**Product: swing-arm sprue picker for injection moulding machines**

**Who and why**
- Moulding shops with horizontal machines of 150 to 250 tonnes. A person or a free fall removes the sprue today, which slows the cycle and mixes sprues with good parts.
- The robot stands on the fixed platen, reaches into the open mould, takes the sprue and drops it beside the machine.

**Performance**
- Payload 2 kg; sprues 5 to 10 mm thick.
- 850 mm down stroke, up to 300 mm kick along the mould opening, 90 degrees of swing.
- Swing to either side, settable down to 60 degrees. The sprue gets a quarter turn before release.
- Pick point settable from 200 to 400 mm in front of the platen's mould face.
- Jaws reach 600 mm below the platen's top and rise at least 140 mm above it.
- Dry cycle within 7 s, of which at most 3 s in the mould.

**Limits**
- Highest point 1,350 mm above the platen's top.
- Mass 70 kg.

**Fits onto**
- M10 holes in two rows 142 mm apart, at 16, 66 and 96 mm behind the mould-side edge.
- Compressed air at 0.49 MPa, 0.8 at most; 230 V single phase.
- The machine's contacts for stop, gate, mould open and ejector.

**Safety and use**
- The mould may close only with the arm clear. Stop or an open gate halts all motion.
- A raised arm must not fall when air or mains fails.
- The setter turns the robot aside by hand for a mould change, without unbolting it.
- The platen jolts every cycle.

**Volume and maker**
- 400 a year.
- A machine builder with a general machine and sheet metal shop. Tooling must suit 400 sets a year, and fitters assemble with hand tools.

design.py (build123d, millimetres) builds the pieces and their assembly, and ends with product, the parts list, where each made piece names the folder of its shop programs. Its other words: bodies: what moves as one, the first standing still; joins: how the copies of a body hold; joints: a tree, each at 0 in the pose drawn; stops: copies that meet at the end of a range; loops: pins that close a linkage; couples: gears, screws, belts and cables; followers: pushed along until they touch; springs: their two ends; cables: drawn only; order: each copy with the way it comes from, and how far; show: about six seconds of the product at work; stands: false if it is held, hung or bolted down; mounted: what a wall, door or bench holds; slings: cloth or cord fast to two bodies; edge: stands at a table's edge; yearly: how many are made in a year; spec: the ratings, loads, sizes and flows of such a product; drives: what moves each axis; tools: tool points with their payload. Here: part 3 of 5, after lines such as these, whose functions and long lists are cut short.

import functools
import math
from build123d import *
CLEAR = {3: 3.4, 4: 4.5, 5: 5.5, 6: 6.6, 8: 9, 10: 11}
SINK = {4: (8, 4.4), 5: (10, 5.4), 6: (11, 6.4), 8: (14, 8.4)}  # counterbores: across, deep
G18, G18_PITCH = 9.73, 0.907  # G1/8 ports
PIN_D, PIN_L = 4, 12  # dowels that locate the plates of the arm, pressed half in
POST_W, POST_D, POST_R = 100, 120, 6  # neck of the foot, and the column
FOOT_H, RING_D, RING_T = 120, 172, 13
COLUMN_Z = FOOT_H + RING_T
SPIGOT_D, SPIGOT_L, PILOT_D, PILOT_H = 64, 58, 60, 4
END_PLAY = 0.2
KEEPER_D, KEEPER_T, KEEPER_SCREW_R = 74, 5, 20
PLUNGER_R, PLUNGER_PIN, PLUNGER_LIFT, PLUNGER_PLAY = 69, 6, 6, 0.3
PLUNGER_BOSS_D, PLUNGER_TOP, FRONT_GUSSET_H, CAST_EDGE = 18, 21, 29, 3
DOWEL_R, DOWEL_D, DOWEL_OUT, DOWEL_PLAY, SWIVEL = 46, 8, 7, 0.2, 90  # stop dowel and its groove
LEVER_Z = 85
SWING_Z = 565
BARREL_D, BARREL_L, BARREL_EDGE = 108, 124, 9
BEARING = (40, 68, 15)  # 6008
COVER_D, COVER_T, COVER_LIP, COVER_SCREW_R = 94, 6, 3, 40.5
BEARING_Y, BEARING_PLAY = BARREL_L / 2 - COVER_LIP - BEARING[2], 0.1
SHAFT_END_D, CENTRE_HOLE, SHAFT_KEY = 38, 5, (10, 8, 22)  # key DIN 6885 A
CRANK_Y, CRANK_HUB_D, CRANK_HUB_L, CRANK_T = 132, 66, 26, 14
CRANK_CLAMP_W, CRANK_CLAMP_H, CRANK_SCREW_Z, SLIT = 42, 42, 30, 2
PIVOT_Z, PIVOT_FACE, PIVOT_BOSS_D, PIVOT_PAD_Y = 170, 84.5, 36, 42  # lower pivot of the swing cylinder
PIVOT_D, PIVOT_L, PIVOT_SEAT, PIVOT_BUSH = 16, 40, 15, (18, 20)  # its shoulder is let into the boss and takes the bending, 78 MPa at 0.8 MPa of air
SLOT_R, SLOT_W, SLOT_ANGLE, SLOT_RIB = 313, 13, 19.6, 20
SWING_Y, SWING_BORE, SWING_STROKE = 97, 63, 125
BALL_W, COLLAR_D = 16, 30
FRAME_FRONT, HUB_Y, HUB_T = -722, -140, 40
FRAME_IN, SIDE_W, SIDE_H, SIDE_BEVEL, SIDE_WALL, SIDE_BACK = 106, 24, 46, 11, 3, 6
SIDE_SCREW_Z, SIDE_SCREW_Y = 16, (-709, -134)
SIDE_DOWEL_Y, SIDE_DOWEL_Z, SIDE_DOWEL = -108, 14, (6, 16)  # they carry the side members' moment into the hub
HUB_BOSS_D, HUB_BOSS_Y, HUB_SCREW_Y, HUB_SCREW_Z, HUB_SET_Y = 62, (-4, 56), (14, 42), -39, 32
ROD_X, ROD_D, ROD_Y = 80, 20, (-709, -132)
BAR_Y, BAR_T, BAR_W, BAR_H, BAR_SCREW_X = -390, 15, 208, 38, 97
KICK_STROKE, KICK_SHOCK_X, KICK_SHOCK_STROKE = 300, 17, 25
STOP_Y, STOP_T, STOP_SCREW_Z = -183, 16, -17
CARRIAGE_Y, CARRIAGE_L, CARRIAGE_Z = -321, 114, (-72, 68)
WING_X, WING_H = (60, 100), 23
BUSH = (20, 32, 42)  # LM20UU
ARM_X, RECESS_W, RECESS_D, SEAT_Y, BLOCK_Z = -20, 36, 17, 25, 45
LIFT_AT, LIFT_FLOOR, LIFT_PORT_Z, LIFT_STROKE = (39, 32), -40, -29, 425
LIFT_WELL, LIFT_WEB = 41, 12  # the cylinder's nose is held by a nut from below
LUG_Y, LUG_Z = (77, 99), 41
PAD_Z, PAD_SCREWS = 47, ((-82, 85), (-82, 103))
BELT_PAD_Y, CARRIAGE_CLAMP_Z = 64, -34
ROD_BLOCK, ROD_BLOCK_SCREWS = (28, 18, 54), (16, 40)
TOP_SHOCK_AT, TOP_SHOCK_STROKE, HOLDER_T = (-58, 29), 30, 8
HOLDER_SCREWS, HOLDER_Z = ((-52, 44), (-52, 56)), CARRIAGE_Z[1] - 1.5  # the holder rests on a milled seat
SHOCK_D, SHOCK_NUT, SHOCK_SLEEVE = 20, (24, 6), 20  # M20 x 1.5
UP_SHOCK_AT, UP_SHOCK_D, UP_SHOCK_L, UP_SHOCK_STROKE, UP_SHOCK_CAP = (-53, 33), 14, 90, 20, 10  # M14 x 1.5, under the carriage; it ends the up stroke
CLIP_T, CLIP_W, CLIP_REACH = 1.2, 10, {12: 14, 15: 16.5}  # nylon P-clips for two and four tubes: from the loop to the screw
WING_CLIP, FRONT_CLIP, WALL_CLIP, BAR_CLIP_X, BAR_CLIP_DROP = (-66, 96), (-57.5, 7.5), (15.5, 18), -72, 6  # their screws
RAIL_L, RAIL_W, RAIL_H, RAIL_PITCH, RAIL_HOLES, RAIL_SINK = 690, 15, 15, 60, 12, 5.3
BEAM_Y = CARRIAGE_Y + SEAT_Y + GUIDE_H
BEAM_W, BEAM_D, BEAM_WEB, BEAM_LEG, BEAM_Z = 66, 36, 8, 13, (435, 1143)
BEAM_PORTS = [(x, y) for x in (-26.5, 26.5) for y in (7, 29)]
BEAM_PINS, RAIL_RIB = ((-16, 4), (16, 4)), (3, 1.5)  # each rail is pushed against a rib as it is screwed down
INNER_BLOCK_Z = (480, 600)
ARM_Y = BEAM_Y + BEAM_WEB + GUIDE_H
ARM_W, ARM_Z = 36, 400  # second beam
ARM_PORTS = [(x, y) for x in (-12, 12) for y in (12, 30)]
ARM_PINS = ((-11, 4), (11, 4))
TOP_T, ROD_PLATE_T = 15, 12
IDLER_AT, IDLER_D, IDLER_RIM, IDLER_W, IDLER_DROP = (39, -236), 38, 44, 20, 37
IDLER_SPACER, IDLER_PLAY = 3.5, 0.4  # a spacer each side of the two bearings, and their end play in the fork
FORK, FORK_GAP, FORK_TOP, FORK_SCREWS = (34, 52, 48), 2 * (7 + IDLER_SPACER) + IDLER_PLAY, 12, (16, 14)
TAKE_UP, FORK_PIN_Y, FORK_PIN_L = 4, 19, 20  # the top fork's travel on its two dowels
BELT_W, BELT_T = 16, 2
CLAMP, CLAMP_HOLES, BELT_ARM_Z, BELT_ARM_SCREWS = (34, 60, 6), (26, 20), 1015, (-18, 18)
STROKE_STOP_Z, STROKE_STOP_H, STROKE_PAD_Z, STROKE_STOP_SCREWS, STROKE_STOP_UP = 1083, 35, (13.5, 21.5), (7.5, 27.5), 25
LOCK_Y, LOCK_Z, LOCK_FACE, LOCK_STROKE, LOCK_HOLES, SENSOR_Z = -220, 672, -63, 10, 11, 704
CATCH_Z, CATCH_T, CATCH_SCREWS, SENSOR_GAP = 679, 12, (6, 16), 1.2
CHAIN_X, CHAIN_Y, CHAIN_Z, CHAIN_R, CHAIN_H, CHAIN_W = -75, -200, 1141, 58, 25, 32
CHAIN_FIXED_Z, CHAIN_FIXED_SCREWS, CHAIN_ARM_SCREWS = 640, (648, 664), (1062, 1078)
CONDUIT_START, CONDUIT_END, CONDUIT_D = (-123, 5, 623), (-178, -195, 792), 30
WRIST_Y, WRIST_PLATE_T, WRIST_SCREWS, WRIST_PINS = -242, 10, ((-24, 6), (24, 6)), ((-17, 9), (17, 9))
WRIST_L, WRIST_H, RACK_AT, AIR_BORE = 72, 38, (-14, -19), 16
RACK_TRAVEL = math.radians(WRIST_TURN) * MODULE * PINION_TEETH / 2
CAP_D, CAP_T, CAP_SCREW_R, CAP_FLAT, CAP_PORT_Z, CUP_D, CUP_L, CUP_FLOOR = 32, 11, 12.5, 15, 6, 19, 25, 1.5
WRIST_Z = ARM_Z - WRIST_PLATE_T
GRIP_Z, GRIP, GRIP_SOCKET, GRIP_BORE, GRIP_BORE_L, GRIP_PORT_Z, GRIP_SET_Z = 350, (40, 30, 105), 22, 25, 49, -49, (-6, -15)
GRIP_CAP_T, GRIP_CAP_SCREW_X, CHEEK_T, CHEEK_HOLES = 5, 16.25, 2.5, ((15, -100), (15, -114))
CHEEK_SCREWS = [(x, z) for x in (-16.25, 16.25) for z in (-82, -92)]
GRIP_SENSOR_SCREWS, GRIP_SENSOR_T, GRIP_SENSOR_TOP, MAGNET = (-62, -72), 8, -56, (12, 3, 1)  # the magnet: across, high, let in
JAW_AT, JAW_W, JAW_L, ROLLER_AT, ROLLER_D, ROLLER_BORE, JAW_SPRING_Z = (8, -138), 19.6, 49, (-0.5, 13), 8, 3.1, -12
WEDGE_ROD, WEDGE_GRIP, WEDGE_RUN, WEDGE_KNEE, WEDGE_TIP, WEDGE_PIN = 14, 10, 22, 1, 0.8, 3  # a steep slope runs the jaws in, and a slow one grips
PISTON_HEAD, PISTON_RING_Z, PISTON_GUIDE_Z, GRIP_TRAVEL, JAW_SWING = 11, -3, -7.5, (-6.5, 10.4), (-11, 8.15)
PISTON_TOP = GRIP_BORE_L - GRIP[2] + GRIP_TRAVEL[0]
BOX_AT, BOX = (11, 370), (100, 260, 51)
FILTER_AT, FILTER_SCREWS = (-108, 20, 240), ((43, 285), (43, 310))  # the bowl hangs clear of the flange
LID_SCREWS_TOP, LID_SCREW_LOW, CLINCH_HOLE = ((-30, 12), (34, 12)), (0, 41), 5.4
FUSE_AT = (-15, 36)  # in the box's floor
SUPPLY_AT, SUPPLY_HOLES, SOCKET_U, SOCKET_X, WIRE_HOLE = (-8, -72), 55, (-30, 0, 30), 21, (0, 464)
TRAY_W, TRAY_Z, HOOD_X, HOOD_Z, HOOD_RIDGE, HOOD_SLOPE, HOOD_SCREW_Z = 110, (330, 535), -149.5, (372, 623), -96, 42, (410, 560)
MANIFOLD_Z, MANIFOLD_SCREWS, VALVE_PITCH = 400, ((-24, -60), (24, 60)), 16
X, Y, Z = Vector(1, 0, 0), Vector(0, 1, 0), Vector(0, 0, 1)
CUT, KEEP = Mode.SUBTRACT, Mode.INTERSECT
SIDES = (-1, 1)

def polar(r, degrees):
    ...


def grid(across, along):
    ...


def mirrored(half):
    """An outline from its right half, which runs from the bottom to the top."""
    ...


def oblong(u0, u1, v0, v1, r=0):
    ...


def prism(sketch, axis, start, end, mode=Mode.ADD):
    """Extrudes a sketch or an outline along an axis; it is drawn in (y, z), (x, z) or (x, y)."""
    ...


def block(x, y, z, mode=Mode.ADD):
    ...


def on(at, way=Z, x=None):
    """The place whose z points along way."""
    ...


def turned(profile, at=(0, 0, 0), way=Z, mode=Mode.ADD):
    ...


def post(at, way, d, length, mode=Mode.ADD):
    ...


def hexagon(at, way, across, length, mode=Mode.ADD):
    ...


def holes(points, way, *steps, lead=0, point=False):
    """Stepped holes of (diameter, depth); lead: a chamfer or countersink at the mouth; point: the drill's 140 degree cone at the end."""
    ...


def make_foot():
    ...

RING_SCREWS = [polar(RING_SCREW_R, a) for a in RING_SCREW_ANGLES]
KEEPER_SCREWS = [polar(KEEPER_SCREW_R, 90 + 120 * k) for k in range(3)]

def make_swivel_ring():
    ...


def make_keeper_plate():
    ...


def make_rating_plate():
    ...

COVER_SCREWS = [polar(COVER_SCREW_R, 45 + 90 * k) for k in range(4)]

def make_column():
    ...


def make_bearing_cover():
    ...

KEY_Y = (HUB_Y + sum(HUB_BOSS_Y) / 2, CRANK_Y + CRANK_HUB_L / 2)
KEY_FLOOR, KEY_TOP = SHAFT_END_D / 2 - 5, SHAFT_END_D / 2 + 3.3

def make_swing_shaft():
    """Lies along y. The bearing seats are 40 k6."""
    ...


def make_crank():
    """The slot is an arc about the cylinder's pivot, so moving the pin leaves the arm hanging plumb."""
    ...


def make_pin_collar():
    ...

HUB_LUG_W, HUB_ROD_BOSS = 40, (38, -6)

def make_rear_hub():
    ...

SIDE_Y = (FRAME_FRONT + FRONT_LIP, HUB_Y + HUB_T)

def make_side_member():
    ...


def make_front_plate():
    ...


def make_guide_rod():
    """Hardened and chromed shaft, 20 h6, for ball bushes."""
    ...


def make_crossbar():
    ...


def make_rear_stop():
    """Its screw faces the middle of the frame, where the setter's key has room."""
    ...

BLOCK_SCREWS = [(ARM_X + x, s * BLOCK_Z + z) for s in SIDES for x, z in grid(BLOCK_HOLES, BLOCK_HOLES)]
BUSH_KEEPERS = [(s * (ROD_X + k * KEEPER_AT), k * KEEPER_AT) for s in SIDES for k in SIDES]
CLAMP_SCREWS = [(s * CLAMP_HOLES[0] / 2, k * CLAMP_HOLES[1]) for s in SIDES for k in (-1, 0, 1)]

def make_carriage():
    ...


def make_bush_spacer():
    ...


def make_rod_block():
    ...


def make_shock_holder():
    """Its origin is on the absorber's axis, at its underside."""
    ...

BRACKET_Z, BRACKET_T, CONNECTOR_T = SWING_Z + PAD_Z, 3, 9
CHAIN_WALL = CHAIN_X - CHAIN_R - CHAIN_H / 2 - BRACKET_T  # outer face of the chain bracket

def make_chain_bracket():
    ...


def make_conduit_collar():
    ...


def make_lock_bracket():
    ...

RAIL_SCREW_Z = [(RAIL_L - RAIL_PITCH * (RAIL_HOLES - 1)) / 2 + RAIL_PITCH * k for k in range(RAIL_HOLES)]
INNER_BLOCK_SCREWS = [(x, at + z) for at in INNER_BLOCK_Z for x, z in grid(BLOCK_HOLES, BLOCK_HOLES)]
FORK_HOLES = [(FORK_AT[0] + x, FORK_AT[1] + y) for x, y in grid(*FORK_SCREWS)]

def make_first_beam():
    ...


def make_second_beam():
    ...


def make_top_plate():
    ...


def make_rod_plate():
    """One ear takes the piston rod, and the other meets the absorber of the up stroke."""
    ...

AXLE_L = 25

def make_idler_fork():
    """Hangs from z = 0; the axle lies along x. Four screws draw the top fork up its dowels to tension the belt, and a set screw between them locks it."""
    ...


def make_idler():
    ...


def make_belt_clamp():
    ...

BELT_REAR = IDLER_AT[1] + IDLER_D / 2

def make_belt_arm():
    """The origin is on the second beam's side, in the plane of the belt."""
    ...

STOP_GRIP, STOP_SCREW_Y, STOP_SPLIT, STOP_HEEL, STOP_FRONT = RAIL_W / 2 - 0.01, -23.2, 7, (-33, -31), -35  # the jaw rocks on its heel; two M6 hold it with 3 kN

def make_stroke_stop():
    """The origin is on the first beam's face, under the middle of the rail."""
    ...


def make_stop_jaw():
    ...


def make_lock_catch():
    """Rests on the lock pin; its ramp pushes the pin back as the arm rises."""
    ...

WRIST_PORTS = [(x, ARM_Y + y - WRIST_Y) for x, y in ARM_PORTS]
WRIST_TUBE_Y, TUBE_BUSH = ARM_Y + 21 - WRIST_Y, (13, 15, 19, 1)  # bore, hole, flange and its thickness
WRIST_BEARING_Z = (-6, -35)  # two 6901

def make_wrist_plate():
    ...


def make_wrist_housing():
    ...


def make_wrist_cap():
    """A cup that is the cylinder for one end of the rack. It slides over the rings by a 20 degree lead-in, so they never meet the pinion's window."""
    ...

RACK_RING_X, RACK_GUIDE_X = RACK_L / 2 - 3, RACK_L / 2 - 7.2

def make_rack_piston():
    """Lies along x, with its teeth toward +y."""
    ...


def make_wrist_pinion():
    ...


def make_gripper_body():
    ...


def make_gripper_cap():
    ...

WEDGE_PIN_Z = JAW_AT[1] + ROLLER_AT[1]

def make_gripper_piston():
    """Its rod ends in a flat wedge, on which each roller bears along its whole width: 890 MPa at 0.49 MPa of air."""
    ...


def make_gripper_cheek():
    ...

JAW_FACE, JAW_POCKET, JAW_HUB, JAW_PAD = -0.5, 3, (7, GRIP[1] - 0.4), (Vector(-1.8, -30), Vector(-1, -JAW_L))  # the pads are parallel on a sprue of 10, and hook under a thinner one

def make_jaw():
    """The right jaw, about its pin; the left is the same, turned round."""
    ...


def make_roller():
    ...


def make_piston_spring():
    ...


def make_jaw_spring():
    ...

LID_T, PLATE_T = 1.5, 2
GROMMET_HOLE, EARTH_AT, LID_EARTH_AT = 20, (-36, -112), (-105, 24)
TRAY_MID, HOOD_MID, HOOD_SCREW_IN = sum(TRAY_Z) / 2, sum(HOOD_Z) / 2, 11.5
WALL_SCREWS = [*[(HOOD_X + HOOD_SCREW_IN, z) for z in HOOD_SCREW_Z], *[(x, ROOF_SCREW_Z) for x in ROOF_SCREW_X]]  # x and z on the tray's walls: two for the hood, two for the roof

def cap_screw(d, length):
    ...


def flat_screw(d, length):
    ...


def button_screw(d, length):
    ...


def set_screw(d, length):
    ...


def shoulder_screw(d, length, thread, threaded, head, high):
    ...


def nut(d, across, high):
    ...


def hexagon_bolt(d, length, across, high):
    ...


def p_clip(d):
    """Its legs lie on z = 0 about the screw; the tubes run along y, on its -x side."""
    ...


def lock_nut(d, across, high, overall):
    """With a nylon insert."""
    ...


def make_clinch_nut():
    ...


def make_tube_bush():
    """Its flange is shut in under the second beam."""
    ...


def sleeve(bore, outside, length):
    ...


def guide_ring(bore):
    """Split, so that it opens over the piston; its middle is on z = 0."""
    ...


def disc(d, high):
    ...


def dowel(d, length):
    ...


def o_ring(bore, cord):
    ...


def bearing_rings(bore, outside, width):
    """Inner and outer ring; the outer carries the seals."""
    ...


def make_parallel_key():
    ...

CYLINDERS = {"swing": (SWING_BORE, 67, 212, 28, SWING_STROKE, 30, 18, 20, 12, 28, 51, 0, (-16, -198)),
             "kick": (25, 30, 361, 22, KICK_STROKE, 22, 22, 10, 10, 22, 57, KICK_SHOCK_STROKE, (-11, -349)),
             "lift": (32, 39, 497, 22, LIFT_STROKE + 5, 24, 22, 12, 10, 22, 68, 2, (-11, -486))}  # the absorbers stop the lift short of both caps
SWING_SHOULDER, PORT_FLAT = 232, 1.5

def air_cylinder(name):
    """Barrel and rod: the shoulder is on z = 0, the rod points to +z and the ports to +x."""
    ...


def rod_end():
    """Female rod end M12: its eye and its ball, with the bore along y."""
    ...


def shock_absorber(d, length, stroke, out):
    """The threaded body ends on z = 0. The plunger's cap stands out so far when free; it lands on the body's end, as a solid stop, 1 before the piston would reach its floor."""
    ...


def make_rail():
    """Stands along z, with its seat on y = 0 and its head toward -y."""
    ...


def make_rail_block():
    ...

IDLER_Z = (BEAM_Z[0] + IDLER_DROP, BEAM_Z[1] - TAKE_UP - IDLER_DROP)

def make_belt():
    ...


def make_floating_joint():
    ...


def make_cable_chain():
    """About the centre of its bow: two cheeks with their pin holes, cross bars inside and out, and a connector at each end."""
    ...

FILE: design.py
def make_conduit_fitting():
    with BuildPart() as fitting:
        turned([(26, -11), (32, -11), (32, 0), (42, 0), (42, 8), (40, 30), (38, 32), (CONDUIT_D, 32), (CONDUIT_D, 8), (26, 8)])
    return fitting.part


def make_clamping_lever():
    """Its tip is the origin."""
    with BuildPart() as lever:
        turned([(0, 0), (12, 0), (16, 2), (16, 50), (24, 50), (24, 58), (30, 58), (28, 84, 4), (0, 84)])
        prism([(0, 64), (108, 90, 3), (108, 100, 4), (0, 82)], "Y", -7, 7)
    return lever.part


PLUNGER_END = 0.5 - RING_T


def index_plunger():
    """Its slotted body is screwed into the swivel ring, whose top is z = 0, down to just over the foot."""
    with BuildPart() as body:
        turned([(6.1, PLUNGER_END), (10, PLUNGER_END), (10, PLUNGER_TOP), (6.1, PLUNGER_TOP), (6.1, 4 + PLUNGER_LIFT), (8, 4 + PLUNGER_LIFT), (8, 2), (6.1, 2)])
        block((-5, 5), (-0.7, 0.7), (PLUNGER_TOP - 2, PLUNGER_TOP), CUT)
    tip, top = PLUNGER_END - PLUNGER_LIFT, PLUNGER_TOP + 13
    with BuildPart() as pin:
        turned([(0, tip), (5, tip), (PLUNGER_PIN, tip + 1), (PLUNGER_PIN, 2), (7.9, 2), (7.9, 4), (PLUNGER_PIN, 4), (PLUNGER_PIN, PLUNGER_TOP + 0.2), (8, PLUNGER_TOP + 0.2), (8, top, 2), (0, top)])
        add(Pos(0, 0, top - 5) * Rot(0, 0, -12) * Rot(14, 0, 0) * Pos(0, -16, 0) * Solid.make_torus(16, 1.3))
    return body.part, pin.part


def make_speed_controller():
    """G1/8; the tube goes in from +x."""
    with BuildPart() as fitting:
        turned([(0, -5), (G18, -5), (G18, 0), (12, 0), (12, 5), (13.5, 5), (13.5, 19), (7, 19), (7, 22), (12, 22), (12, 28), (0, 28)])
        hexagon((0, 0, 0), Z, 14, 5)
        post((0, 0, 12), X, 12, 25)
        holes([(25, 0, 12)], -X, (6, 14), (2.5, 25))
        holes([(0, 0, -5)], Z, (3, 19))
    return fitting.part


def push_in_elbow(thread, tube):
    high, fat = tube + 6, tube + 5
    with BuildPart() as fitting:
        turned([(0, -4), (thread, -4), (thread, 0), (fat, 0), (fat, high + fat / 2, 3), (0, high + fat / 2)])
        hexagon((0, 0, 0), Z, max(thread + 2.3, fat), 4)
        post((0, 0, high), X, fat - 0.6, 17)
        holes([(17, 0, high)], -X, (tube, 11), (2.2, 18))
        holes([(0, 0, -4)], Z, (2.5, high + 5))
    return fitting.part


EXTENSION_L = 15


def make_port_extension():
    with BuildPart() as nipple:
        hexagon((0, 0, 0), Z, 14, EXTENSION_L)
        post((0, 0, 0), -Z, G18, 5)
        holes([(0, 0, EXTENSION_L)], -Z, (G18, 6), (4, EXTENSION_L + 5))
    return nipple.part


PLUG_THREAD, PLUG_L, REED_PLUG_AT, GRIP_PLUG_X = 6, 24, (-39.5, 0, -13), 5  # the M8 plug of each sensor


def make_sensor_plug():
    """It is screwed on at z = 0, and its lead leaves along +z; it is slim enough to be threaded through every bush and grommet."""
    with BuildPart() as plug:
        turned([(8, 0), (9.6, 0), (9.6, 9), (9, 9), (9, PLUG_L - 6), (5, PLUG_L), (0, PLUG_L), (0, PLUG_THREAD), (8, PLUG_THREAD)])
    return plug.part


def make_reed_switch():
    barrel, (x, _, z) = CYLINDERS["swing"][1], REED_PLUG_AT
    with BuildPart() as switch:
        post((0, 0, -4), Z, barrel + 1.2, 8)
        block((x - 4.5, 2 - barrel / 2), (-4.5, 4.5), (z, -z))
        post(REED_PLUG_AT, -Z, 8, PLUG_THREAD)
        post((0, 0, -20), Z, barrel, 40, CUT)
    return switch.part


LOCK_SIDE, LOCK_BODY, LOCK_ROD, LOCK_PORT = 35.5, 47, 6, 6


def lock_cylinder():
    """Its face is on z = 0; air holds the rod in, a spring drives it out. The head of a screw in the rod is the pin."""
    half, floor = LOCK_SIDE / 2, -24 - LOCK_STROKE
    with BuildPart() as body:
        prism(oblong(-half, half, -half, half, 3.5), "Z", -LOCK_BODY, 0)
        turned([(0, 0), (10.1, 0), (10.1, -12), (20, -12), (20, floor), (0, floor)], mode=CUT)
        holes([(*p, 0) for p in grid(2 * LOCK_HOLES, 2 * LOCK_HOLES)], -Z, (5, 10), (4.2, LOCK_BODY))
        holes([(half, 0, z) for z in (-LOCK_PORT, LOCK_PORT - LOCK_BODY)], -X, (5, 4.5))
    with BuildPart() as rod:
        turned([(0, floor), (19.9, floor), (19.9, floor + 12), (10, floor + 12), (10, LOCK_ROD), (0, LOCK_ROD)])
        holes([(0, 0, LOCK_ROD)], -Z, (6, 12))
    return body.part, rod.part


PROXIMITY_L = 32


def make_proximity_switch():
    with BuildPart() as switch:
        post((0, 0, 0), -Z, 8, PROXIMITY_L)
    return switch.part


def make_grip_sensor():
    """Lies on the gripper's side and reads the piston's magnet. It is taught to be on from 0 to 9.5 of the grip's travel: off with the jaws open, and off when they have closed on nothing."""
    t = GRIP_SENSOR_T
    with BuildPart() as sensor:
        prism([(0, GRIP_SENSOR_TOP), (0, -122), (t, -122, 2), (t, GRIP_SENSOR_TOP)], "Y", -6, 6)
        post((t, 0, -106), X, 9, 7)  # teach button
        post((GRIP_PLUG_X, 0, GRIP_SENSOR_TOP), Z, 8, PLUG_THREAD)
        holes([(0, 0, z) for z in GRIP_SENSOR_SCREWS], X, (CLEAR[3], t))
    return sensor.part


MANIFOLD_H, MANIFOLD_EAR, MANIFOLD_INLET, MANIFOLD_PLUG, VALVE_H, VALVE_PORT_V = 20, 3.5, -50, (-40, 44), 27, 10
VALVE_U = {name: VALVE_PITCH * (2.5 - k) for k, name in enumerate(("grip", "wrist", "lock", "lift", "kick", "swing"))}


def make_manifold():
    """With two ears, a push-in inlet, two silencers, and one plug for all coils."""
    half = 3 * VALVE_PITCH + 2
    with BuildPart() as base:
        block((-half, half), (-30, 30), (0, MANIFOLD_H))
        for y, z in MANIFOLD_SCREWS:
            prism(oblong(-y - 6, -y + 6, *sorted((z / 3, 1.1 * z)), 3), "Z", 0, MANIFOLD_EAR)
        holes([(-y, z, 0) for y, z in MANIFOLD_SCREWS], Z, (CLEAR[4], MANIFOLD_EAR))
        post((0, -30, MANIFOLD_H / 2), -Y, 15, -30 - MANIFOLD_INLET)
        holes([(0, MANIFOLD_INLET, MANIFOLD_H / 2)], Y, (8, 16))
        block((MANIFOLD_PLUG[0] - 9, MANIFOLD_PLUG[0] + 9), (30, MANIFOLD_PLUG[1]), (2, MANIFOLD_H - 2))
        for side in SIDES:
            post((side * 40, -30, MANIFOLD_H / 2), -Y, 11, 14)
    return base.part


def valve(coils, outlets, tube):
    """A valve with two coils shuts all its ports when both are off; the button between its outlets vents them."""
    half = VALVE_PITCH / 2 - 1
    with BuildPart() as part:
        block((-half, half), (-30, 30), (0, VALVE_H))
        for side in coils:
            block((1 - half, half - 1), sorted((side * 30, side * 36)), (3, VALVE_H - 3))
            prism(oblong(-half, half, *sorted((side * 36, side * 52)), 2), "Z", 1, VALVE_H + 6)
        if len(coils) == 2:
            post((0, 0, VALVE_H), Z, 5, 8)
        for side in outlets:
            post((0, side * VALVE_PORT_V, VALVE_H), Z, tube + 6, 14)
            holes([(0, side * VALVE_PORT_V, VALVE_H + 14)], -Z, (tube, 12))
    return part.part


SERVICE_W, SERVICE_H, DUMP_PLUG = 40, 36, (0, 0, 62)  # the three units of the air supply


def make_filter_regulator():
    """With its gauge and wall bracket; air comes in at the rear."""
    wall, half = -POST_W / 2 - FILTER_AT[0], SERVICE_W / 2
    screws = [(wall, y - FILTER_AT[1], z - FILTER_AT[2]) for y, z in FILTER_SCREWS]
    with BuildPart() as unit:
        prism(oblong(-half, half, -half, half, 4), "Z", -SERVICE_H / 2, SERVICE_H / 2)
        turned([(0, -80), (8, -80), (8, -70), (34, -70, 10), (34, -18), (28, -18), (28, 26), (30, 26), (28, 54, 3), (0, 54)])
        post((-half, 0, 0), -X, 38, 18)
        block((0, wall), (-half + 1, half - 1), (SERVICE_H / 2, SERVICE_H / 2 + 2.5))
        prism([(1 - half, SERVICE_H / 2), (screws[0][1] + 9, SERVICE_H / 2), (screws[0][1] + 9, screws[1][2] + 9, 3), (screws[0][1] - 9, screws[1][2] + 9, 3), (1 - half, 30)], "X", wall - 2.5, wall)
        holes(screws, -X, (CLEAR[5], 2.5))
    return unit.part


def service_block(side):
    """A unit that is clamped to the regulator, with a push-in fitting on its free side."""
    half = SERVICE_W / 2
    prism(oblong(-half, half, -half, half, 4), "Z", -SERVICE_H / 2, SERVICE_H / 2)
    post((0, side * half, 0), Y * side, 14, 16)
    holes([(0, side * (half + 16), 0)], Y * -side, (8, 14))
    post((0, 0, -SERVICE_H / 2), -Z, 14, 22)  # silencer


def make_shut_off_valve():
    """Turned off, it vents all that follows it, and takes a padlock."""
    with BuildPart() as unit:
        service_block(1)
        post((0, 0, SERVICE_H / 2), Z, 30, 6)
        prism(oblong(-4, 4, -17, 17, 3), "Z", SERVICE_H / 2 + 6, SERVICE_H / 2 + 18)
        holes([(-4, 10, SERVICE_H / 2 + 12)], X, (7, 8))
    return unit.part


def make_dump_valve():
    """With its coil and plug on top, and the pressure switch on its side."""
    with BuildPart() as unit:
        service_block(-1)
        prism(oblong(-11, 11, -14, 14, 2), "Z", SERVICE_H / 2, DUMP_PLUG[2] - 14)
        post(DUMP_PLUG, -Z, 12, 14)
        block((-SERVICE_W / 2 - 15, -SERVICE_W / 2), (-12, 12), (-14, 14))
    return unit.part


def make_power_supply():
    with BuildPart() as supply:
        block((-39, 25), (-25.5, 25.5), (0, 28))
        block((25, 39), (-25.5, 25.5), (0, 6))
        block((26, 37), (-19, 19), (6, 18))
        holes([(31.5, 7.62 * k, 18) for k in range(-2, 3)], -Z, (5, 2))
        holes([(s * SUPPLY_HOLES / 2, 0, 0) for s in SIDES], Z, (3, 3))
    return supply.part


def make_rocker_switch():
    with BuildPart() as switch:
        prism(oblong(-12.5, 12.5, -15.5, 15.5, 1.5), "Z", 0, 2.2)
        prism([(-12, 2), (12, 2), (12, 8), (0, 4.5), (-12, 3.5)], "X", -9.5, 9.5)
        block((-10.9, 10.9), (-14.15, 14.15), (-17, 0))
        prism(mirrored([(14, -8), (14.75, -LID_T - 0.05)]), "X", -4, 4)
        for u, v in grid(11, 10):
            block((u - 0.4, u + 0.4), (v - 3.15, v + 3.15), (-25, -17))
    return switch.part


RESET_L = 18


def make_reset_button():
    with BuildPart() as button:
        turned([(0, -RESET_L), (6, -RESET_L), (6, -8), (7, -8), (7, 0), (8.5, 0), (8.5, 1), (5, 1), (5, 2.5, 1), (0, 2.5)])
    return button.part


def make_lamp():
    with BuildPart() as lamp:
        turned([(0, -22), (16, -22), (16, 0), (20, 0), (20, 5), (17, 5), (16, 22, 7), (0, 22)])
    return lamp.part


def panel_socket(pins):
    """Its flange bears on the inside of the panel; the plug comes from +z."""
    with BuildPart() as shell:
        turned([(0, -8.5), (20, -8.5), (20, -2.5), (24, -2.5), (24, 0), (20, 0), (20, 13), (17, 13), (17, 2), (0, 2)])
        block((-1, 1), (7, 9), (2, 12))
        for k in range(pins):
            post((*polar(5.2, 360 * k / pins), 2), Z, 1 if pins > 8 else 1.5 if pins > 3 else 2.5, 7)
    return shell.part


FUSE_L = 24


def make_fuse_holder():
    """Its collar bears on the outside of the panel; the cap with the fuse comes out toward +z."""
    with BuildPart() as holder:
        turned([(0, -FUSE_L), (10, -FUSE_L), (10, -10), (12, -10), (12, 0), (15, 0), (15, 3), (12, 3), (12, 9), (0, 9)])
        block((-6, 6), (-0.6, 0.6), (7.5, 9), CUT)
    return holder.part


def make_grommet():
    with BuildPart() as grommet:
        turned([(15, -2), (GROMMET_HOLE, -2), (23, -0.5), (23, 0), (GROMMET_HOLE, 0), (GROMMET_HOLE, PLATE_T), (24, PLATE_T), (24, PLATE_T + 2), (15, PLATE_T + 2)])
    return grommet.part


# ---------------------------------------------------------------- places

def at(place, *point):
    return tuple((place * Pos(*point)).position)


def toward(place, way):
    return tuple(Vector(at(place, *way)) - place.position)


FRAME = Pos(0, 0, SWING_Z)
CARRIAGE = FRAME * Pos(0, CARRIAGE_Y, 0)
BAR = FRAME * Pos(0, BAR_Y, 0)
BEAM, ARM = Pos(ARM_X, BEAM_Y, 0), Pos(ARM_X, ARM_Y, 0)
WRIST, GRIPPER = Pos(ARM_X, WRIST_Y, WRIST_Z), Pos(ARM_X, WRIST_Y, GRIP_Z)
PIVOT = Pos(0, SWING_Y, PIVOT_Z) * Rot(0, SLOT_ANGLE, 0)
SWING_CYLINDER, CRANK_PIN = PIVOT * Pos(0, 0, SWING_SHOULDER), PIVOT * Pos(0, 0, SLOT_R)
KICK_CYLINDER = BAR * on((ARM_X, 0, 0), Y, -Z)
LIFT_CYLINDER = CARRIAGE * on((*LIFT_AT, LIFT_FLOOR), -Z, -Y)
LOCK_CYLINDER = on((LOCK_FACE - 3, LOCK_Y, LOCK_Z), X, Y)
SHOCK_L, SHOCK_OUT, REAR_PRESSED, TOP_SHOCK_L, TOP_SHOCK_Z = 110, 36, 7, 92, 683
FRONT_SHOCK = CARRIAGE * on((KICK_SHOCK_X, -SHOCK_OUT, 0), Y)
REAR_SHOCK = FRAME * on((ROD_X, STOP_Y - SHOCK_OUT + REAR_PRESSED, LUG_Z), Y)
TOP_SHOCK = Pos(TOP_SHOCK_AT[0], CARRIAGE_Y + TOP_SHOCK_AT[1], TOP_SHOCK_Z)
TOP_SHOCK_OUT = STROKE_STOP_Z + STROKE_PAD_Z[0] + STROKE_STOP_UP - LIFT_STROKE + TOP_SHOCK_STROKE - TOP_SHOCK_Z
HOLDER = CARRIAGE * Pos(*TOP_SHOCK_AT, HOLDER_Z)
UP_SHOCK = on((UP_SHOCK_AT[0], CARRIAGE_Y + UP_SHOCK_AT[1], BEAM_Z[0] + UP_SHOCK_CAP), -Z)
FORKS = [Pos(*IDLER_AT, BEAM_Z[1] - TAKE_UP), Pos(*IDLER_AT, BEAM_Z[0]) * Rot(180, 0, 0)]
AXLES = [fork * on((0, 0, -IDLER_DROP), X) for fork in FORKS]
CLAMPS = [CARRIAGE * Pos(LIFT_AT[0], BELT_PAD_Y, CARRIAGE_CLAMP_Z), Pos(IDLER_AT[0], BELT_REAR, BELT_ARM_Z)]
RACK = WRIST * Pos(RACK_TRAVEL / 2, *RACK_AT)
CAPS = [WRIST * on((s * WRIST_L / 2, *RACK_AT), X * s, Y) for s in SIDES]
JAWS = [GRIPPER * Rot(0, 0, a) * Pos(JAW_AT[0], 0, JAW_AT[1]) for a in (0, 180)]
CHEEKS = [GRIPPER * Rot(0, 0, a) * on((0, -GRIP[1] / 2, JAW_AT[1]), -Y) for a in (0, 180)]
BACK_PLATE, LID = on((POST_W / 2, *BOX_AT), X, Y), on((POST_W / 2 + BOX[2], *BOX_AT), -X, -Y)
TRAY, HOOD = on((-POST_W / 2, 0, TRAY_MID), -X, -Y), on((HOOD_X, 0, HOOD_MID), X, Y)
MANIFOLD = on((-POST_W / 2 - PLATE_T, 0, MANIFOLD_Z), -X, -Y)
ROOF = on((CONDUIT_START[0], 0, HOOD_Z[1]), -Z, Y)
SHUT_OFF, DUMP = (Pos(*FILTER_AT) * Pos(0, s * SERVICE_W, 0) for s in (1, -1))
SOCKETS = [BACK_PLATE * on((u, LID_T + PLATE_T - BOX[1] / 2, SOCKET_X), -Y) for u in SOCKET_U]
FUSE = BACK_PLATE * on((FUSE_AT[0], LID_T - BOX[1] / 2, FUSE_AT[1]), -Y)
LID_SCREWS = [*[BACK_PLATE * on((u, BOX[1] / 2, s), Y) for u, s in LID_SCREWS_TOP], BACK_PLATE * on((LID_SCREW_LOW[0], -BOX[1] / 2, LID_SCREW_LOW[1]), -Y)]
HOOD_SCREWS, ROOF_SCREWS = ([on((x, s * (TRAY_W / 2 + LID_T), z), Y * s) for s in SIDES for x, z in screws] for screws in (WALL_SCREWS[:2], WALL_SCREWS[2:]))
EARTHS = [BACK_PLATE * Pos(*EARTH_AT, PLATE_T), BACK_PLATE * on((BOX[0] / 2 - LID_T, LID_EARTH_AT[0], BOX[2] - LID_EARTH_AT[1]), -X, Y)]
FLOATING_JOINT = Pos(LIFT_AT[0], CARRIAGE_Y + LIFT_AT[1], BEAM_Z[0])
COLLARS = [Pos(*CONDUIT_END) * on((0, 0, -BRACKET_T), -Z, X * s) for s in SIDES]
BUNDLE_CLIPS = [on((CHAIN_WALL, CHAIN_Y + WALL_CLIP[0], BRACKET_Z + WALL_CLIP[1]), -X, -Y), CARRIAGE * on((*WING_CLIP, -WING_H), -Z), CARRIAGE * on((*FRONT_CLIP, CARRIAGE_Z[0]), -Z)]
BAR_CLIP = BAR * on((BAR_CLIP_X, BAR_T / 2, -BAR_H / 2 - BAR_CLIP_DROP), -Z, -X)


def port(place, name, k, outlet, lift=0):
    """The seat of a fitting on a cylinder's front or rear port; outlet is the way its tube leaves."""
    return place * on((CYLINDERS[name][1] / 2 - PORT_FLAT + lift, 0, CYLINDERS[name][-1][k]), X, outlet)


SWING_PORTS = [port(SWING_CYLINDER, "swing", 0, Y), port(SWING_CYLINDER, "swing", 1, Y)]
KICK_PORTS = [port(KICK_CYLINDER, "kick", 0, Z), port(KICK_CYLINDER, "kick", 1, Z)]
LIFT_PORTS = [port(LIFT_CYLINDER, "lift", 0, Z, EXTENSION_L), port(LIFT_CYLINDER, "lift", 1, Z)]
WRIST_ELBOWS = [cap * on((CAP_FLAT, 0, CAP_PORT_Z), X, Y * -s) for s, cap in zip(SIDES, CAPS)]
GRIP_ELBOW = GRIPPER * on((-GRIP[0] / 2, 0, GRIP_PORT_Z), -X, Z)
LOCK_ELBOW = LOCK_CYLINDER * on((LOCK_SIDE / 2, 0, -LOCK_PORT), X, -Z)
ARM_UP_SWITCH = on((ARM_X - ARM_W / 2 - CATCH_T - SENSOR_GAP, LOCK_Y, SENSOR_Z), X)
REEDS = [SWING_CYLINDER * Pos(0, 0, z) for z in (-45, -168)]
GRIP_SENSOR = GRIPPER * Pos(GRIP[0] / 2, 0, 0)
SENSOR_PLUGS = [*[reed * on(REED_PLUG_AT, -Z) for reed in REEDS], ARM_UP_SWITCH * on((0, 0, PLUG_THREAD - PROXIMITY_L), -Z), GRIP_SENSOR * Pos(GRIP_PLUG_X, 0, GRIP_SENSOR_TOP)]

if __name__ == "__main__":
    swing_barrel, swing_rod = air_cylinder("swing")
    kick_barrel, kick_rod = air_cylinder("kick")
    lift_barrel, lift_rod = air_cylinder("lift")
    eye, ball = rod_end()
    kick_shock, front_plunger = shock_absorber(SHOCK_D, SHOCK_L, KICK_SHOCK_STROKE, SHOCK_OUT)
    top_shock, top_plunger = shock_absorber(SHOCK_D, TOP_SHOCK_L, TOP_SHOCK_STROKE, TOP_SHOCK_OUT)
    up_shock, up_plunger = shock_absorber(UP_SHOCK_D, UP_SHOCK_L, UP_SHOCK_STROKE, UP_SHOCK_STROKE + UP_SHOCK_CAP)
    plunger_body, plunger_pin = index_plunger()
    lock_body, lock_rod = lock_cylinder()
    shaft_inner, shaft_outer = bearing_rings(*BEARING)
    idler_inner, idler_outer = bearing_rings(8, 22, 7)
    wrist_inner, wrist_outer = bearing_rings(12, 24, 6)
    cover, key, side_member, guide_rod, spacer = make_bearing_cover(), make_parallel_key(), make_side_member(), make_guide_rod(), make_bush_spacer()
    rail, rail_block, fork, idler, belt_clamp = make_rail(), make_rail_block(), make_idler_fork(), make_idler(), make_belt_clamp()
    wrist_cap, cheek, jaw, roller = make_wrist_cap(), make_gripper_cheek(), make_jaw(), make_roller()
    controller, elbow, small_elbow, reed = make_speed_controller(), push_in_elbow(G18, 6), push_in_elbow(5, 4), make_reed_switch()

    double_valve, clinch_nut, grommet, shock_nut, seal = valve(SIDES, SIDES, 6), make_clinch_nut(), make_grommet(), nut(SHOCK_D, *SHOCK_NUT), o_ring(13, 1.5)
    sensor_plug, bundle_clip, collar, rack_guide = make_sensor_plug(), p_clip(15), make_conduit_collar(), guide_ring(AIR_BORE)
    covers = [FRAME * on((0, s * BARREL_L / 2, 0), Y * s) for s in SIDES]
    shaft_bearings = [FRAME * on((0, s * BEARING_Y, 0), Y * s) for s in SIDES]
    idler_bearings = [axle * Pos(0, 0, z) for axle in AXLES for z in (-7, 0)]
    wrist_bearings = [WRIST * Pos(0, 0, z) for z in WRIST_BEARING_Z]
    set_top = SWING_Z + SHAFT_END_D / 2 + 20

    assembly = Compound(children=[
        Location() * make_foot(),  # Foot-1
        on((POST_W / 2, 10, 47), X) * make_rating_plate(),  # Rating plate-1
        on((0, SPIGOT_D / 2 - 0.03, LEVER_Z), Y, -X) * make_clamping_lever(),  # Clamping lever-1
        Pos(0, 0, FOOT_H) * make_swivel_ring(),  # Swivel ring-1
        Pos(-DOWEL_R, 0, FOOT_H - DOWEL_OUT) * dowel(DOWEL_D, DOWEL_OUT + RING_T),  # Stop dowel-1
        *[on((*p, FOOT_H + 0.1), -Z) * flat_screw(10, 25) for p in RING_SCREWS],  # Ring screw
        Pos(0, 0, FOOT_H - SPIGOT_L - END_PLAY - KEEPER_T) * make_keeper_plate(),  # Keeper plate-1
        *[on((*p, FOOT_H - SPIGOT_L - END_PLAY - KEEPER_T), -Z) * cap_screw(6, 16) for p in KEEPER_SCREWS],  # Keeper screw
        Pos(0, 0, COLUMN_Z) * make_column(),  # Column-1
        Pos(0, -PLUNGER_R, COLUMN_Z) * plunger_body,  # Plunger body-1
        Pos(0, -PLUNGER_R, COLUMN_Z) * plunger_pin,  # Plunger pin-1
        *[place * shaft_outer for place in shaft_bearings],  # Shaft bearing outer
        *[place * shaft_inner for place in shaft_bearings],  # Shaft bearing inner
        *[place * cover for place in covers],  # Bearing cover
        *[place * Pos(*p, COVER_T - 0.1) * flat_screw(5, 16) for place in covers for p in COVER_SCREWS],  # Cover screw
        FRAME * make_swing_shaft(),  # Swing shaft-1
        *[FRAME * Pos(KEY_FLOOR, y, 0) * key for y in KEY_Y],  # Key
        FRAME * Pos(0, CRANK_Y, 0) * make_crank(),  # Crank-1
        FRAME * on((CRANK_CLAMP_W / 2 - SINK[8][1], CRANK_Y + CRANK_HUB_L / 2, CRANK_SCREW_Z), X) * cap_screw(8, 30),  # Crank screw-1
        SWING_CYLINDER * swing_barrel,  # Swing cylinder-1
        SWING_CYLINDER * swing_rod,  # Swing rod-1
        PIVOT * on((0, -PIVOT_BUSH[1] / 2, 0), Y) * sleeve(PIVOT_D + 0.03, *PIVOT_BUSH),  # Pivot bush-1
        on((0, PIVOT_FACE - PIVOT_SEAT, PIVOT_Z), Y) * shoulder_screw(PIVOT_D, PIVOT_L, 12, 18, 24, 11),  # Pivot screw-1
        *[place * reed for place in REEDS],  # Reed switch
        *[place * sensor_plug for place in SENSOR_PLUGS],  # Sensor plug
        CRANK_PIN * Pos(0, 0, -56) * nut(12, 18, 6),  # Rod end nut-1
        CRANK_PIN * eye,  # Rod end-1
        CRANK_PIN * ball,  # Rod end ball-1
        CRANK_PIN * on((0, CRANK_Y - SWING_Y, 0), -Y) * make_pin_collar(),  # Pin collar-1
        CRANK_PIN * on((0, -BALL_W / 2, 0), -Y) * hexagon_bolt(12, 80, 18, 7.5),  # Crank pin-1
        CRANK_PIN * on((0, CRANK_Y + CRANK_T - SWING_Y, 0), Y) * sleeve(13, 24, 2.5),  # Pin washer-1
        CRANK_PIN * on((0, CRANK_Y + CRANK_T + 2.5 - SWING_Y, 0), Y) * lock_nut(12, 18, 10.8, 14.4),  # Pin nut-1
        *[place * controller for place in SWING_PORTS + LIFT_PORTS],  # Speed controller
        FRAME * Pos(0, HUB_Y, 0) * make_rear_hub(),  # Rear hub-1
        *[FRAME * on((HUB_LUG_W / 2 - 4, HUB_Y + y, HUB_SCREW_Z), X) * cap_screw(8, 35) for y in HUB_SCREW_Y],  # Hub screw
        Pos(0, HUB_Y + HUB_SET_Y, set_top) * set_screw(8, 20),  # Hub set screw-1
        FRAME * Pos(0, HUB_Y + HUB_SET_Y, HUB_BOSS_D / 2 - 1.5) * nut(8, 13, 6.8),  # Hub nut-1
        *[FRAME * on((s * ROD_X, ROD_Y[0], 0), Y) * guide_rod for s in SIDES],  # Guide rod
        *[FRAME * on((s * ROD_X, HUB_Y + HUB_T - SINK[8][1], 0), Y) * cap_screw(8, 40) for s in SIDES],  # Rear rod screw
        FRAME * Pos(0, FRAME_FRONT, 0) * make_front_plate(),  # Front plate-1
        *[FRAME * on((s * ROD_X, FRAME_FRONT + SINK[8][1], 0), -Y) * cap_screw(8, 20) for s in SIDES],  # Front rod screw
        *[FRAME * Rot(0, a, 0) * Pos(FRAME_IN, SIDE_Y[0], 0) * side_member for a in (0, 180)],  # Side member
        *[FRAME * on((k * (FRAME_IN + SIDE_BACK), y, s * SIDE_SCREW_Z), X * k) * cap_screw(5, 16) for k in (1, -1) for y in SIDE_SCREW_Y for s in SIDES],  # Side screw
        *[FRAME * on((k * (FRAME_IN + SIDE_BACK), SIDE_DOWEL_Y, s * SIDE_DOWEL_Z), X * -k) * dowel(*SIDE_DOWEL) for k in (1, -1) for s in SIDES],  # Side dowel
        FRAME * Pos(ROD_X, STOP_Y, 0) * make_rear_stop(),  # Rear stop-1
        FRAME * on((ROD_X - 16, STOP_Y + STOP_T / 2, STOP_SCREW_Z), -X) * cap_screw(6, 30),  # Rear stop screw-1
        BAR * make_crossbar(),  # Crossbar-1
        *[BAR * Pos(s * BAR_SCREW_X, BAR_T / 2, BAR_H / 2) * cap_screw(6, 35) for s in SIDES],  # Crossbar screw
        KICK_CYLINDER * kick_barrel,  # Kick cylinder-1
        KICK_CYLINDER * kick_rod,  # Kick rod-1
        BAR * on((ARM_X, BAR_T, 0), Y) * nut(22, 27, 6),  # Kick nose nut-1
        *[place * elbow for place in KICK_PORTS],  # Elbow
        *[place * kick_shock for place in (FRONT_SHOCK, REAR_SHOCK)],  # Kick absorber
        *[place * front_plunger for place in (FRONT_SHOCK, REAR_SHOCK * Pos(0, 0, -REAR_PRESSED))],  # Kick absorber plunger
        TOP_SHOCK * top_shock,  # Lift absorber-1
        TOP_SHOCK * top_plunger,  # Lift absorber plunger-1
        UP_SHOCK * up_shock,  # Up absorber-1
        UP_SHOCK * Pos(0, 0, -UP_SHOCK_STROKE) * up_plunger,  # Up absorber plunger-1
        CARRIAGE * on((*UP_SHOCK_AT, CARRIAGE_Z[0]), -Z) * nut(UP_SHOCK_D, 19, 6),  # Up absorber nut-1
        *[place * sleeve(SHOCK_D + 0.3, 23, SHOCK_SLEEVE) for place in (BAR * on((KICK_SHOCK_X, 0, 0), -Y), CARRIAGE * on((ROD_X, LUG_Y[0], LUG_Z), -Y))],  # Absorber sleeve
        *[BAR * on((KICK_SHOCK_X, y, 0), Y, Z) * shock_nut for y in (-SHOCK_SLEEVE - SHOCK_NUT[1], BAR_T)],  # Absorber nut
        *[CARRIAGE * on((ROD_X, y, LUG_Z), Y, Z) * shock_nut for y in (LUG_Y[0] - SHOCK_SLEEVE - SHOCK_NUT[1], LUG_Y[1])],  # Absorber nut
        *[HOLDER * Pos(0, 0, z) * shock_nut for z in (-SHOCK_NUT[1], HOLDER_T)],  # Absorber nut
        CARRIAGE * make_carriage(),  # Carriage-1
        *[CARRIAGE * on((s * ROD_X, y, 0), Y) * sleeve(BUSH[0] + 0.03, BUSH[1] - 0.01, BUSH[2]) for y in (0, CARRIAGE_L - BUSH[2]) for s in SIDES],  # Ball bush
        *[CARRIAGE * on((s * ROD_X, BUSH[2] + 0.05, 0), Y) * spacer for s in SIDES],  # Bush spacer
        *[CARRIAGE * on((x, y, z), way) * button_screw(5, 8) for y, way in ((0, -Y), (CARRIAGE_L, Y)) for x, z in BUSH_KEEPERS],  # Bush screw
        CARRIAGE * Pos(ARM_X, RECESS_D, 0) * make_rod_block(),  # Rod block-1
        *[CARRIAGE * on((ARM_X + x, RECESS_D - ROD_BLOCK[1] + SINK[4][1], z), -Y) * cap_screw(4, 20) for x, z in grid(*ROD_BLOCK_SCREWS)],  # Rod block screw
        CARRIAGE * on((ARM_X, RECESS_D - ROD_BLOCK[1], 0), -Y) * nut(10, 16, 5),  # Rod nut-1
        FLOATING_JOINT * Pos(0, 0, 34) * nut(10, 16, 5),  # Rod nut-2
        FLOATING_JOINT * on((0, 0, -ROD_PLATE_T), -Z) * lock_nut(10, 16, 8.4, 11.4),  # Joint nut-1
        HOLDER * make_shock_holder(),  # Absorber holder-1
        *[CARRIAGE * on((x, -6, z), -Y) * button_screw(5, 16) for x, z in HOLDER_SCREWS],  # Holder screw
        LIFT_CYLINDER * lift_barrel,  # Lift cylinder-1
        LIFT_CYLINDER * lift_rod,  # Lift rod-1
        LIFT_CYLINDER * Pos(0, 0, LIFT_WEB) * nut(24, 30, 8),  # Lift nose nut-1
        port(LIFT_CYLINDER, "lift", 0, Z) * make_port_extension(),  # Port extension-1
        FLOATING_JOINT * make_floating_joint(),  # Floating joint-1
        on((CHAIN_WALL, CHAIN_Y, BRACKET_Z + 80), X, Y) * make_chain_bracket(),  # Chain bracket-1
        on((LOCK_FACE, LOCK_Y, LOCK_Z), -X, -Y) * make_lock_bracket(),  # Lock bracket-1
        *[CARRIAGE * Pos(*p, PAD_Z + 2 * BRACKET_T) * cap_screw(6, 16) for p in PAD_SCREWS],  # Bracket screw
        *[place * bundle_clip for place in BUNDLE_CLIPS],  # Bundle clip
        *[place * Pos(0, 0, 2 * CLIP_T) * button_screw(4, 8) for place in BUNDLE_CLIPS],  # Clip screw
        BAR_CLIP * Pos(0, 0, -BAR_CLIP_DROP) * sleeve(4.3, 10, BAR_CLIP_DROP),  # Clip spacer-1
        BAR_CLIP * p_clip(12),  # Loop clip-1
        BAR_CLIP * Pos(0, 0, 2 * CLIP_T) * button_screw(4, 14),  # Loop clip screw-1
        LOCK_CYLINDER * lock_body,  # Lock cylinder-1
        LOCK_CYLINDER * lock_rod,  # Lock rod-1
        LOCK_CYLINDER * Pos(0, 0, LOCK_ROD) * cap_screw(6, 10),  # Lock pin-1
        *[on((LOCK_FACE, LOCK_Y - s * LOCK_HOLES, LOCK_Z + s * LOCK_HOLES), X) * button_screw(5, 10) for s in SIDES],  # Lock screw
        ARM_UP_SWITCH * make_proximity_switch(),  # Arm-up switch-1
        on((LOCK_FACE - 3, LOCK_Y, SENSOR_Z), -X) * nut(8, 13, 4),  # Switch nut-1
        BEAM * Pos(0, 0, BEAM_Z[0]) * make_first_beam(),  # First beam-1
        *[place * rail for place in (BEAM * Pos(0, 0, BEAM_Z[1] - RAIL_L), ARM * Pos(0, 0, ARM_Z))],  # Rail
        *[place * on((0, RAIL_SINK - RAIL_H, z), -Y) * cap_screw(4, 16) for place in (BEAM * Pos(0, 0, BEAM_Z[1] - RAIL_L), ARM * Pos(0, 0, ARM_Z)) for z in RAIL_SCREW_Z],  # Rail screw
        *[place * rail_block for place in [BEAM * Pos(0, 0, SWING_Z + s * BLOCK_Z) for s in SIDES] + [ARM * Pos(0, 0, z) for z in INNER_BLOCK_Z]],  # Rail block
        *[CARRIAGE * on((x, RECESS_D + SINK[4][1], z), -Y) * cap_screw(4, 8) for x, z in BLOCK_SCREWS],  # Block screw
        *[BEAM * on((x, SINK[4][1], z), -Y) * cap_screw(4, 8) for x, z in INNER_BLOCK_SCREWS],  # Block screw
        BEAM * Pos(0, 0, BEAM_Z[1]) * make_top_plate(),  # Top plate-1
        *[BEAM * Pos(*p, BEAM_Z[1] + TOP_T - SINK[5][1]) * cap_screw(5, 20) for p in BEAM_PORTS],  # Top plate screw
        *[BEAM * Pos(*p, BEAM_Z[1] + TOP_T - SINK[5][1]) * cap_screw(5, 25) for p in FORK_HOLES],  # Tension screw
        FORKS[0] * Pos(0, 0, 16) * set_screw(5, 16),  # Tension lock screw-1
        *[BEAM * Pos(*p, z - PIN_L / 2) * dowel(PIN_D, PIN_L) for z in BEAM_Z for p in BEAM_PINS],  # Plate dowel
        *[ARM * Pos(*p, ARM_Z - PIN_L / 2) * dowel(PIN_D, PIN_L) for p in ARM_PINS],  # Plate dowel
        *[WRIST * Pos(*p, -PIN_L / 2) * dowel(PIN_D, PIN_L) for p in WRIST_PINS],  # Plate dowel
        *[place * Pos(0, s * FORK_PIN_Y, -FORK_PIN_L / 2) * dowel(PIN_D, FORK_PIN_L) for place in FORKS for s in SIDES],  # Fork dowel
        BEAM * Pos(0, 0, BEAM_Z[0]) * make_rod_plate(),  # Rod plate-1
        *[BEAM * on((*p, BEAM_Z[0] - ROD_PLATE_T + SINK[5][1]), -Z) * cap_screw(5, 16) for p in BEAM_PORTS + FORK_HOLES],  # Rod plate screw
        *[place * fork for place in FORKS],  # Idler fork
        *[place * idler for place in AXLES],  # Idler
        *[place * idler_outer for place in idler_bearings],  # Idler bearing outer
        *[place * idler_inner for place in idler_bearings],  # Idler bearing inner
        *[axle * Pos(0, 0, z) * sleeve(8.1, 12, IDLER_SPACER) for axle in AXLES for z in (-7 - IDLER_SPACER, 7)],  # Idler spacer
        *[axle * on((0, 0, FORK_GAP / 2), -Z) * shoulder_screw(8, AXLE_L, 6, 6, 13, 5.5) for axle in AXLES],  # Idler axle
        Pos(*IDLER_AT, IDLER_Z[0]) * make_belt(),  # Belt-1
        *[place * belt_clamp for place in CLAMPS],  # Belt clamp
        *[place * on((x, CLAMP[2] + BELT_T, z), Y) * cap_screw(4, 14) for place in CLAMPS for x, z in CLAMP_SCREWS],  # Clamp screw
        Pos(ARM_X + ARM_W / 2, BELT_REAR, BELT_ARM_Z) * make_belt_arm(),  # Belt arm-1
        *[ARM * on((ARM_W / 2 + CLAMP[2], ARM_PORTS[1][1], BELT_ARM_Z + z), X) * cap_screw(5, 16) for z in BELT_ARM_SCREWS],  # Belt arm screw
        BEAM * Pos(0, 0, STROKE_STOP_Z) * make_stroke_stop(),  # Stroke stop-1
        BEAM * Pos(0, 0, STROKE_STOP_Z) * make_stop_jaw(),  # Stop jaw-1
        *[BEAM * on((SINK[6][1] - 16, STOP_SCREW_Y, STROKE_STOP_Z + z), -X) * cap_screw(6, 25) for z in STROKE_STOP_SCREWS],  # Stop screw
        ARM * Pos(0, 0, ARM_Z) * make_second_beam(),  # Second beam-1
        Pos(ARM_X - ARM_W / 2, LOCK_Y, CATCH_Z) * make_lock_catch(),  # Lock catch-1
        *[on((ARM_X - ARM_W / 2 - CATCH_T + SINK[4][1], LOCK_Y, CATCH_Z + z), -X) * cap_screw(4, 14) for z in CATCH_SCREWS],  # Catch screw
        Pos(CHAIN_X, CHAIN_Y, CHAIN_Z) * make_cable_chain(),  # Cable chain-1
        *[on((CHAIN_WALL, CHAIN_Y, z), -X) * button_screw(4, 12) for z in CHAIN_FIXED_SCREWS],  # Chain screw
        *[ARM * on((-ARM_W / 2 - 3, ARM_PORTS[1][1], z), -X) * button_screw(4, 12) for z in CHAIN_ARM_SCREWS],  # Chain arm screw
        WRIST * make_wrist_plate(),  # Wrist plate-1
        *[WRIST * on((*p, SINK[5][1]), -Z) * cap_screw(5, 16) for p in WRIST_PORTS],  # Wrist plate screw
        WRIST * Pos(0, WRIST_TUBE_Y, WRIST_PLATE_T) * make_tube_bush(),  # Tube bush-1
        WRIST * make_wrist_housing(),  # Wrist housing-1
        *[WRIST * on((*p, SINK[6][1] - WRIST_H), -Z) * cap_screw(6, 40) for p in WRIST_SCREWS],  # Wrist screw
        *[place * wrist_outer for place in wrist_bearings],  # Wrist bearing outer
        *[place * wrist_inner for place in wrist_bearings],  # Wrist bearing inner
        WRIST * make_wrist_pinion(),  # Wrist pinion-1
        RACK * make_rack_piston(),  # Rack piston-1
        *[place * wrist_cap for place in CAPS],  # Wrist cap
        *[place * Pos(0, s * CAP_SCREW_R, CAP_T) * cap_screw(3, 20) for place in CAPS for s in SIDES],  # Wrist cap screw
        *[RACK * on((s * RACK_RING_X, 0, 0), X) * seal for s in SIDES],  # O-ring
        *[RACK * on((s * RACK_GUIDE_X, 0, 0), X) * rack_guide for s in SIDES],  # Rack guide ring
        GRIPPER * Pos(0, 0, PISTON_TOP + PISTON_RING_Z) * o_ring(22, 1.5),  # Piston O-ring-1
        GRIPPER * Pos(0, 0, PISTON_TOP + PISTON_GUIDE_Z) * guide_ring(GRIP_BORE),  # Piston guide ring-1
        GRIPPER * Pos(0, 0, PISTON_TOP - MAGNET[2]) * disc(*MAGNET[:2]),  # Piston magnet-1
        GRIPPER * on((0, -GRIP[1] / 2 - CHEEK_T, WEDGE_PIN_Z), Y) * sleeve(WEDGE_PIN - 1.2, WEDGE_PIN, GRIP[1] + 2 * CHEEK_T),  # Wedge pin-1
        *[place * small_elbow for place in (*WRIST_ELBOWS, GRIP_ELBOW, LOCK_ELBOW)],  # Small elbow
        GRIPPER * make_gripper_body(),  # Gripper body-1
        *[GRIPPER * on((5 + 12, 0, z), X) * set_screw(5, 12) for z in GRIP_SET_Z],  # Gripper set screw
        GRIPPER * Pos(0, 0, PISTON_TOP) * make_gripper_piston(),  # Gripper piston-1
        GRIPPER * Pos(0, 0, -GRIP[2]) * make_piston_spring(),  # Piston spring-1
        GRIPPER * Pos(0, 0, -GRIP[2]) * make_gripper_cap(),  # Gripper cap-1
        *[GRIPPER * on((s * GRIP_CAP_SCREW_X, 0, -GRIP[2] - GRIP_CAP_T), -Z) * cap_screw(3, 10) for s in SIDES],  # Gripper cap screw
        *[place * cheek for place in CHEEKS],  # Gripper cheek
        *[place * Pos(x, z - JAW_AT[1], CHEEK_T) * button_screw(3, 8) for place in CHEEKS for x, z in CHEEK_SCREWS],  # Cheek screw
        *[place * jaw for place in JAWS],  # Jaw
        *[place * on((0, -17.5, 0), Y) * dowel(4, 35) for place in JAWS],  # Jaw pin
        *[place * on((ROLLER_AT[0], 0, ROLLER_AT[1]), Y) * roller for place in JAWS],  # Roller
        *[place * on((ROLLER_AT[0], -9, ROLLER_AT[1]), Y) * dowel(3, 18) for place in JAWS],  # Roller pin
        JAWS[1] * on((JAW_FACE + JAW_POCKET, 0, JAW_SPRING_Z), -X) * make_jaw_spring(),  # Jaw spring-1
        GRIP_SENSOR * make_grip_sensor(),  # Grip sensor-1
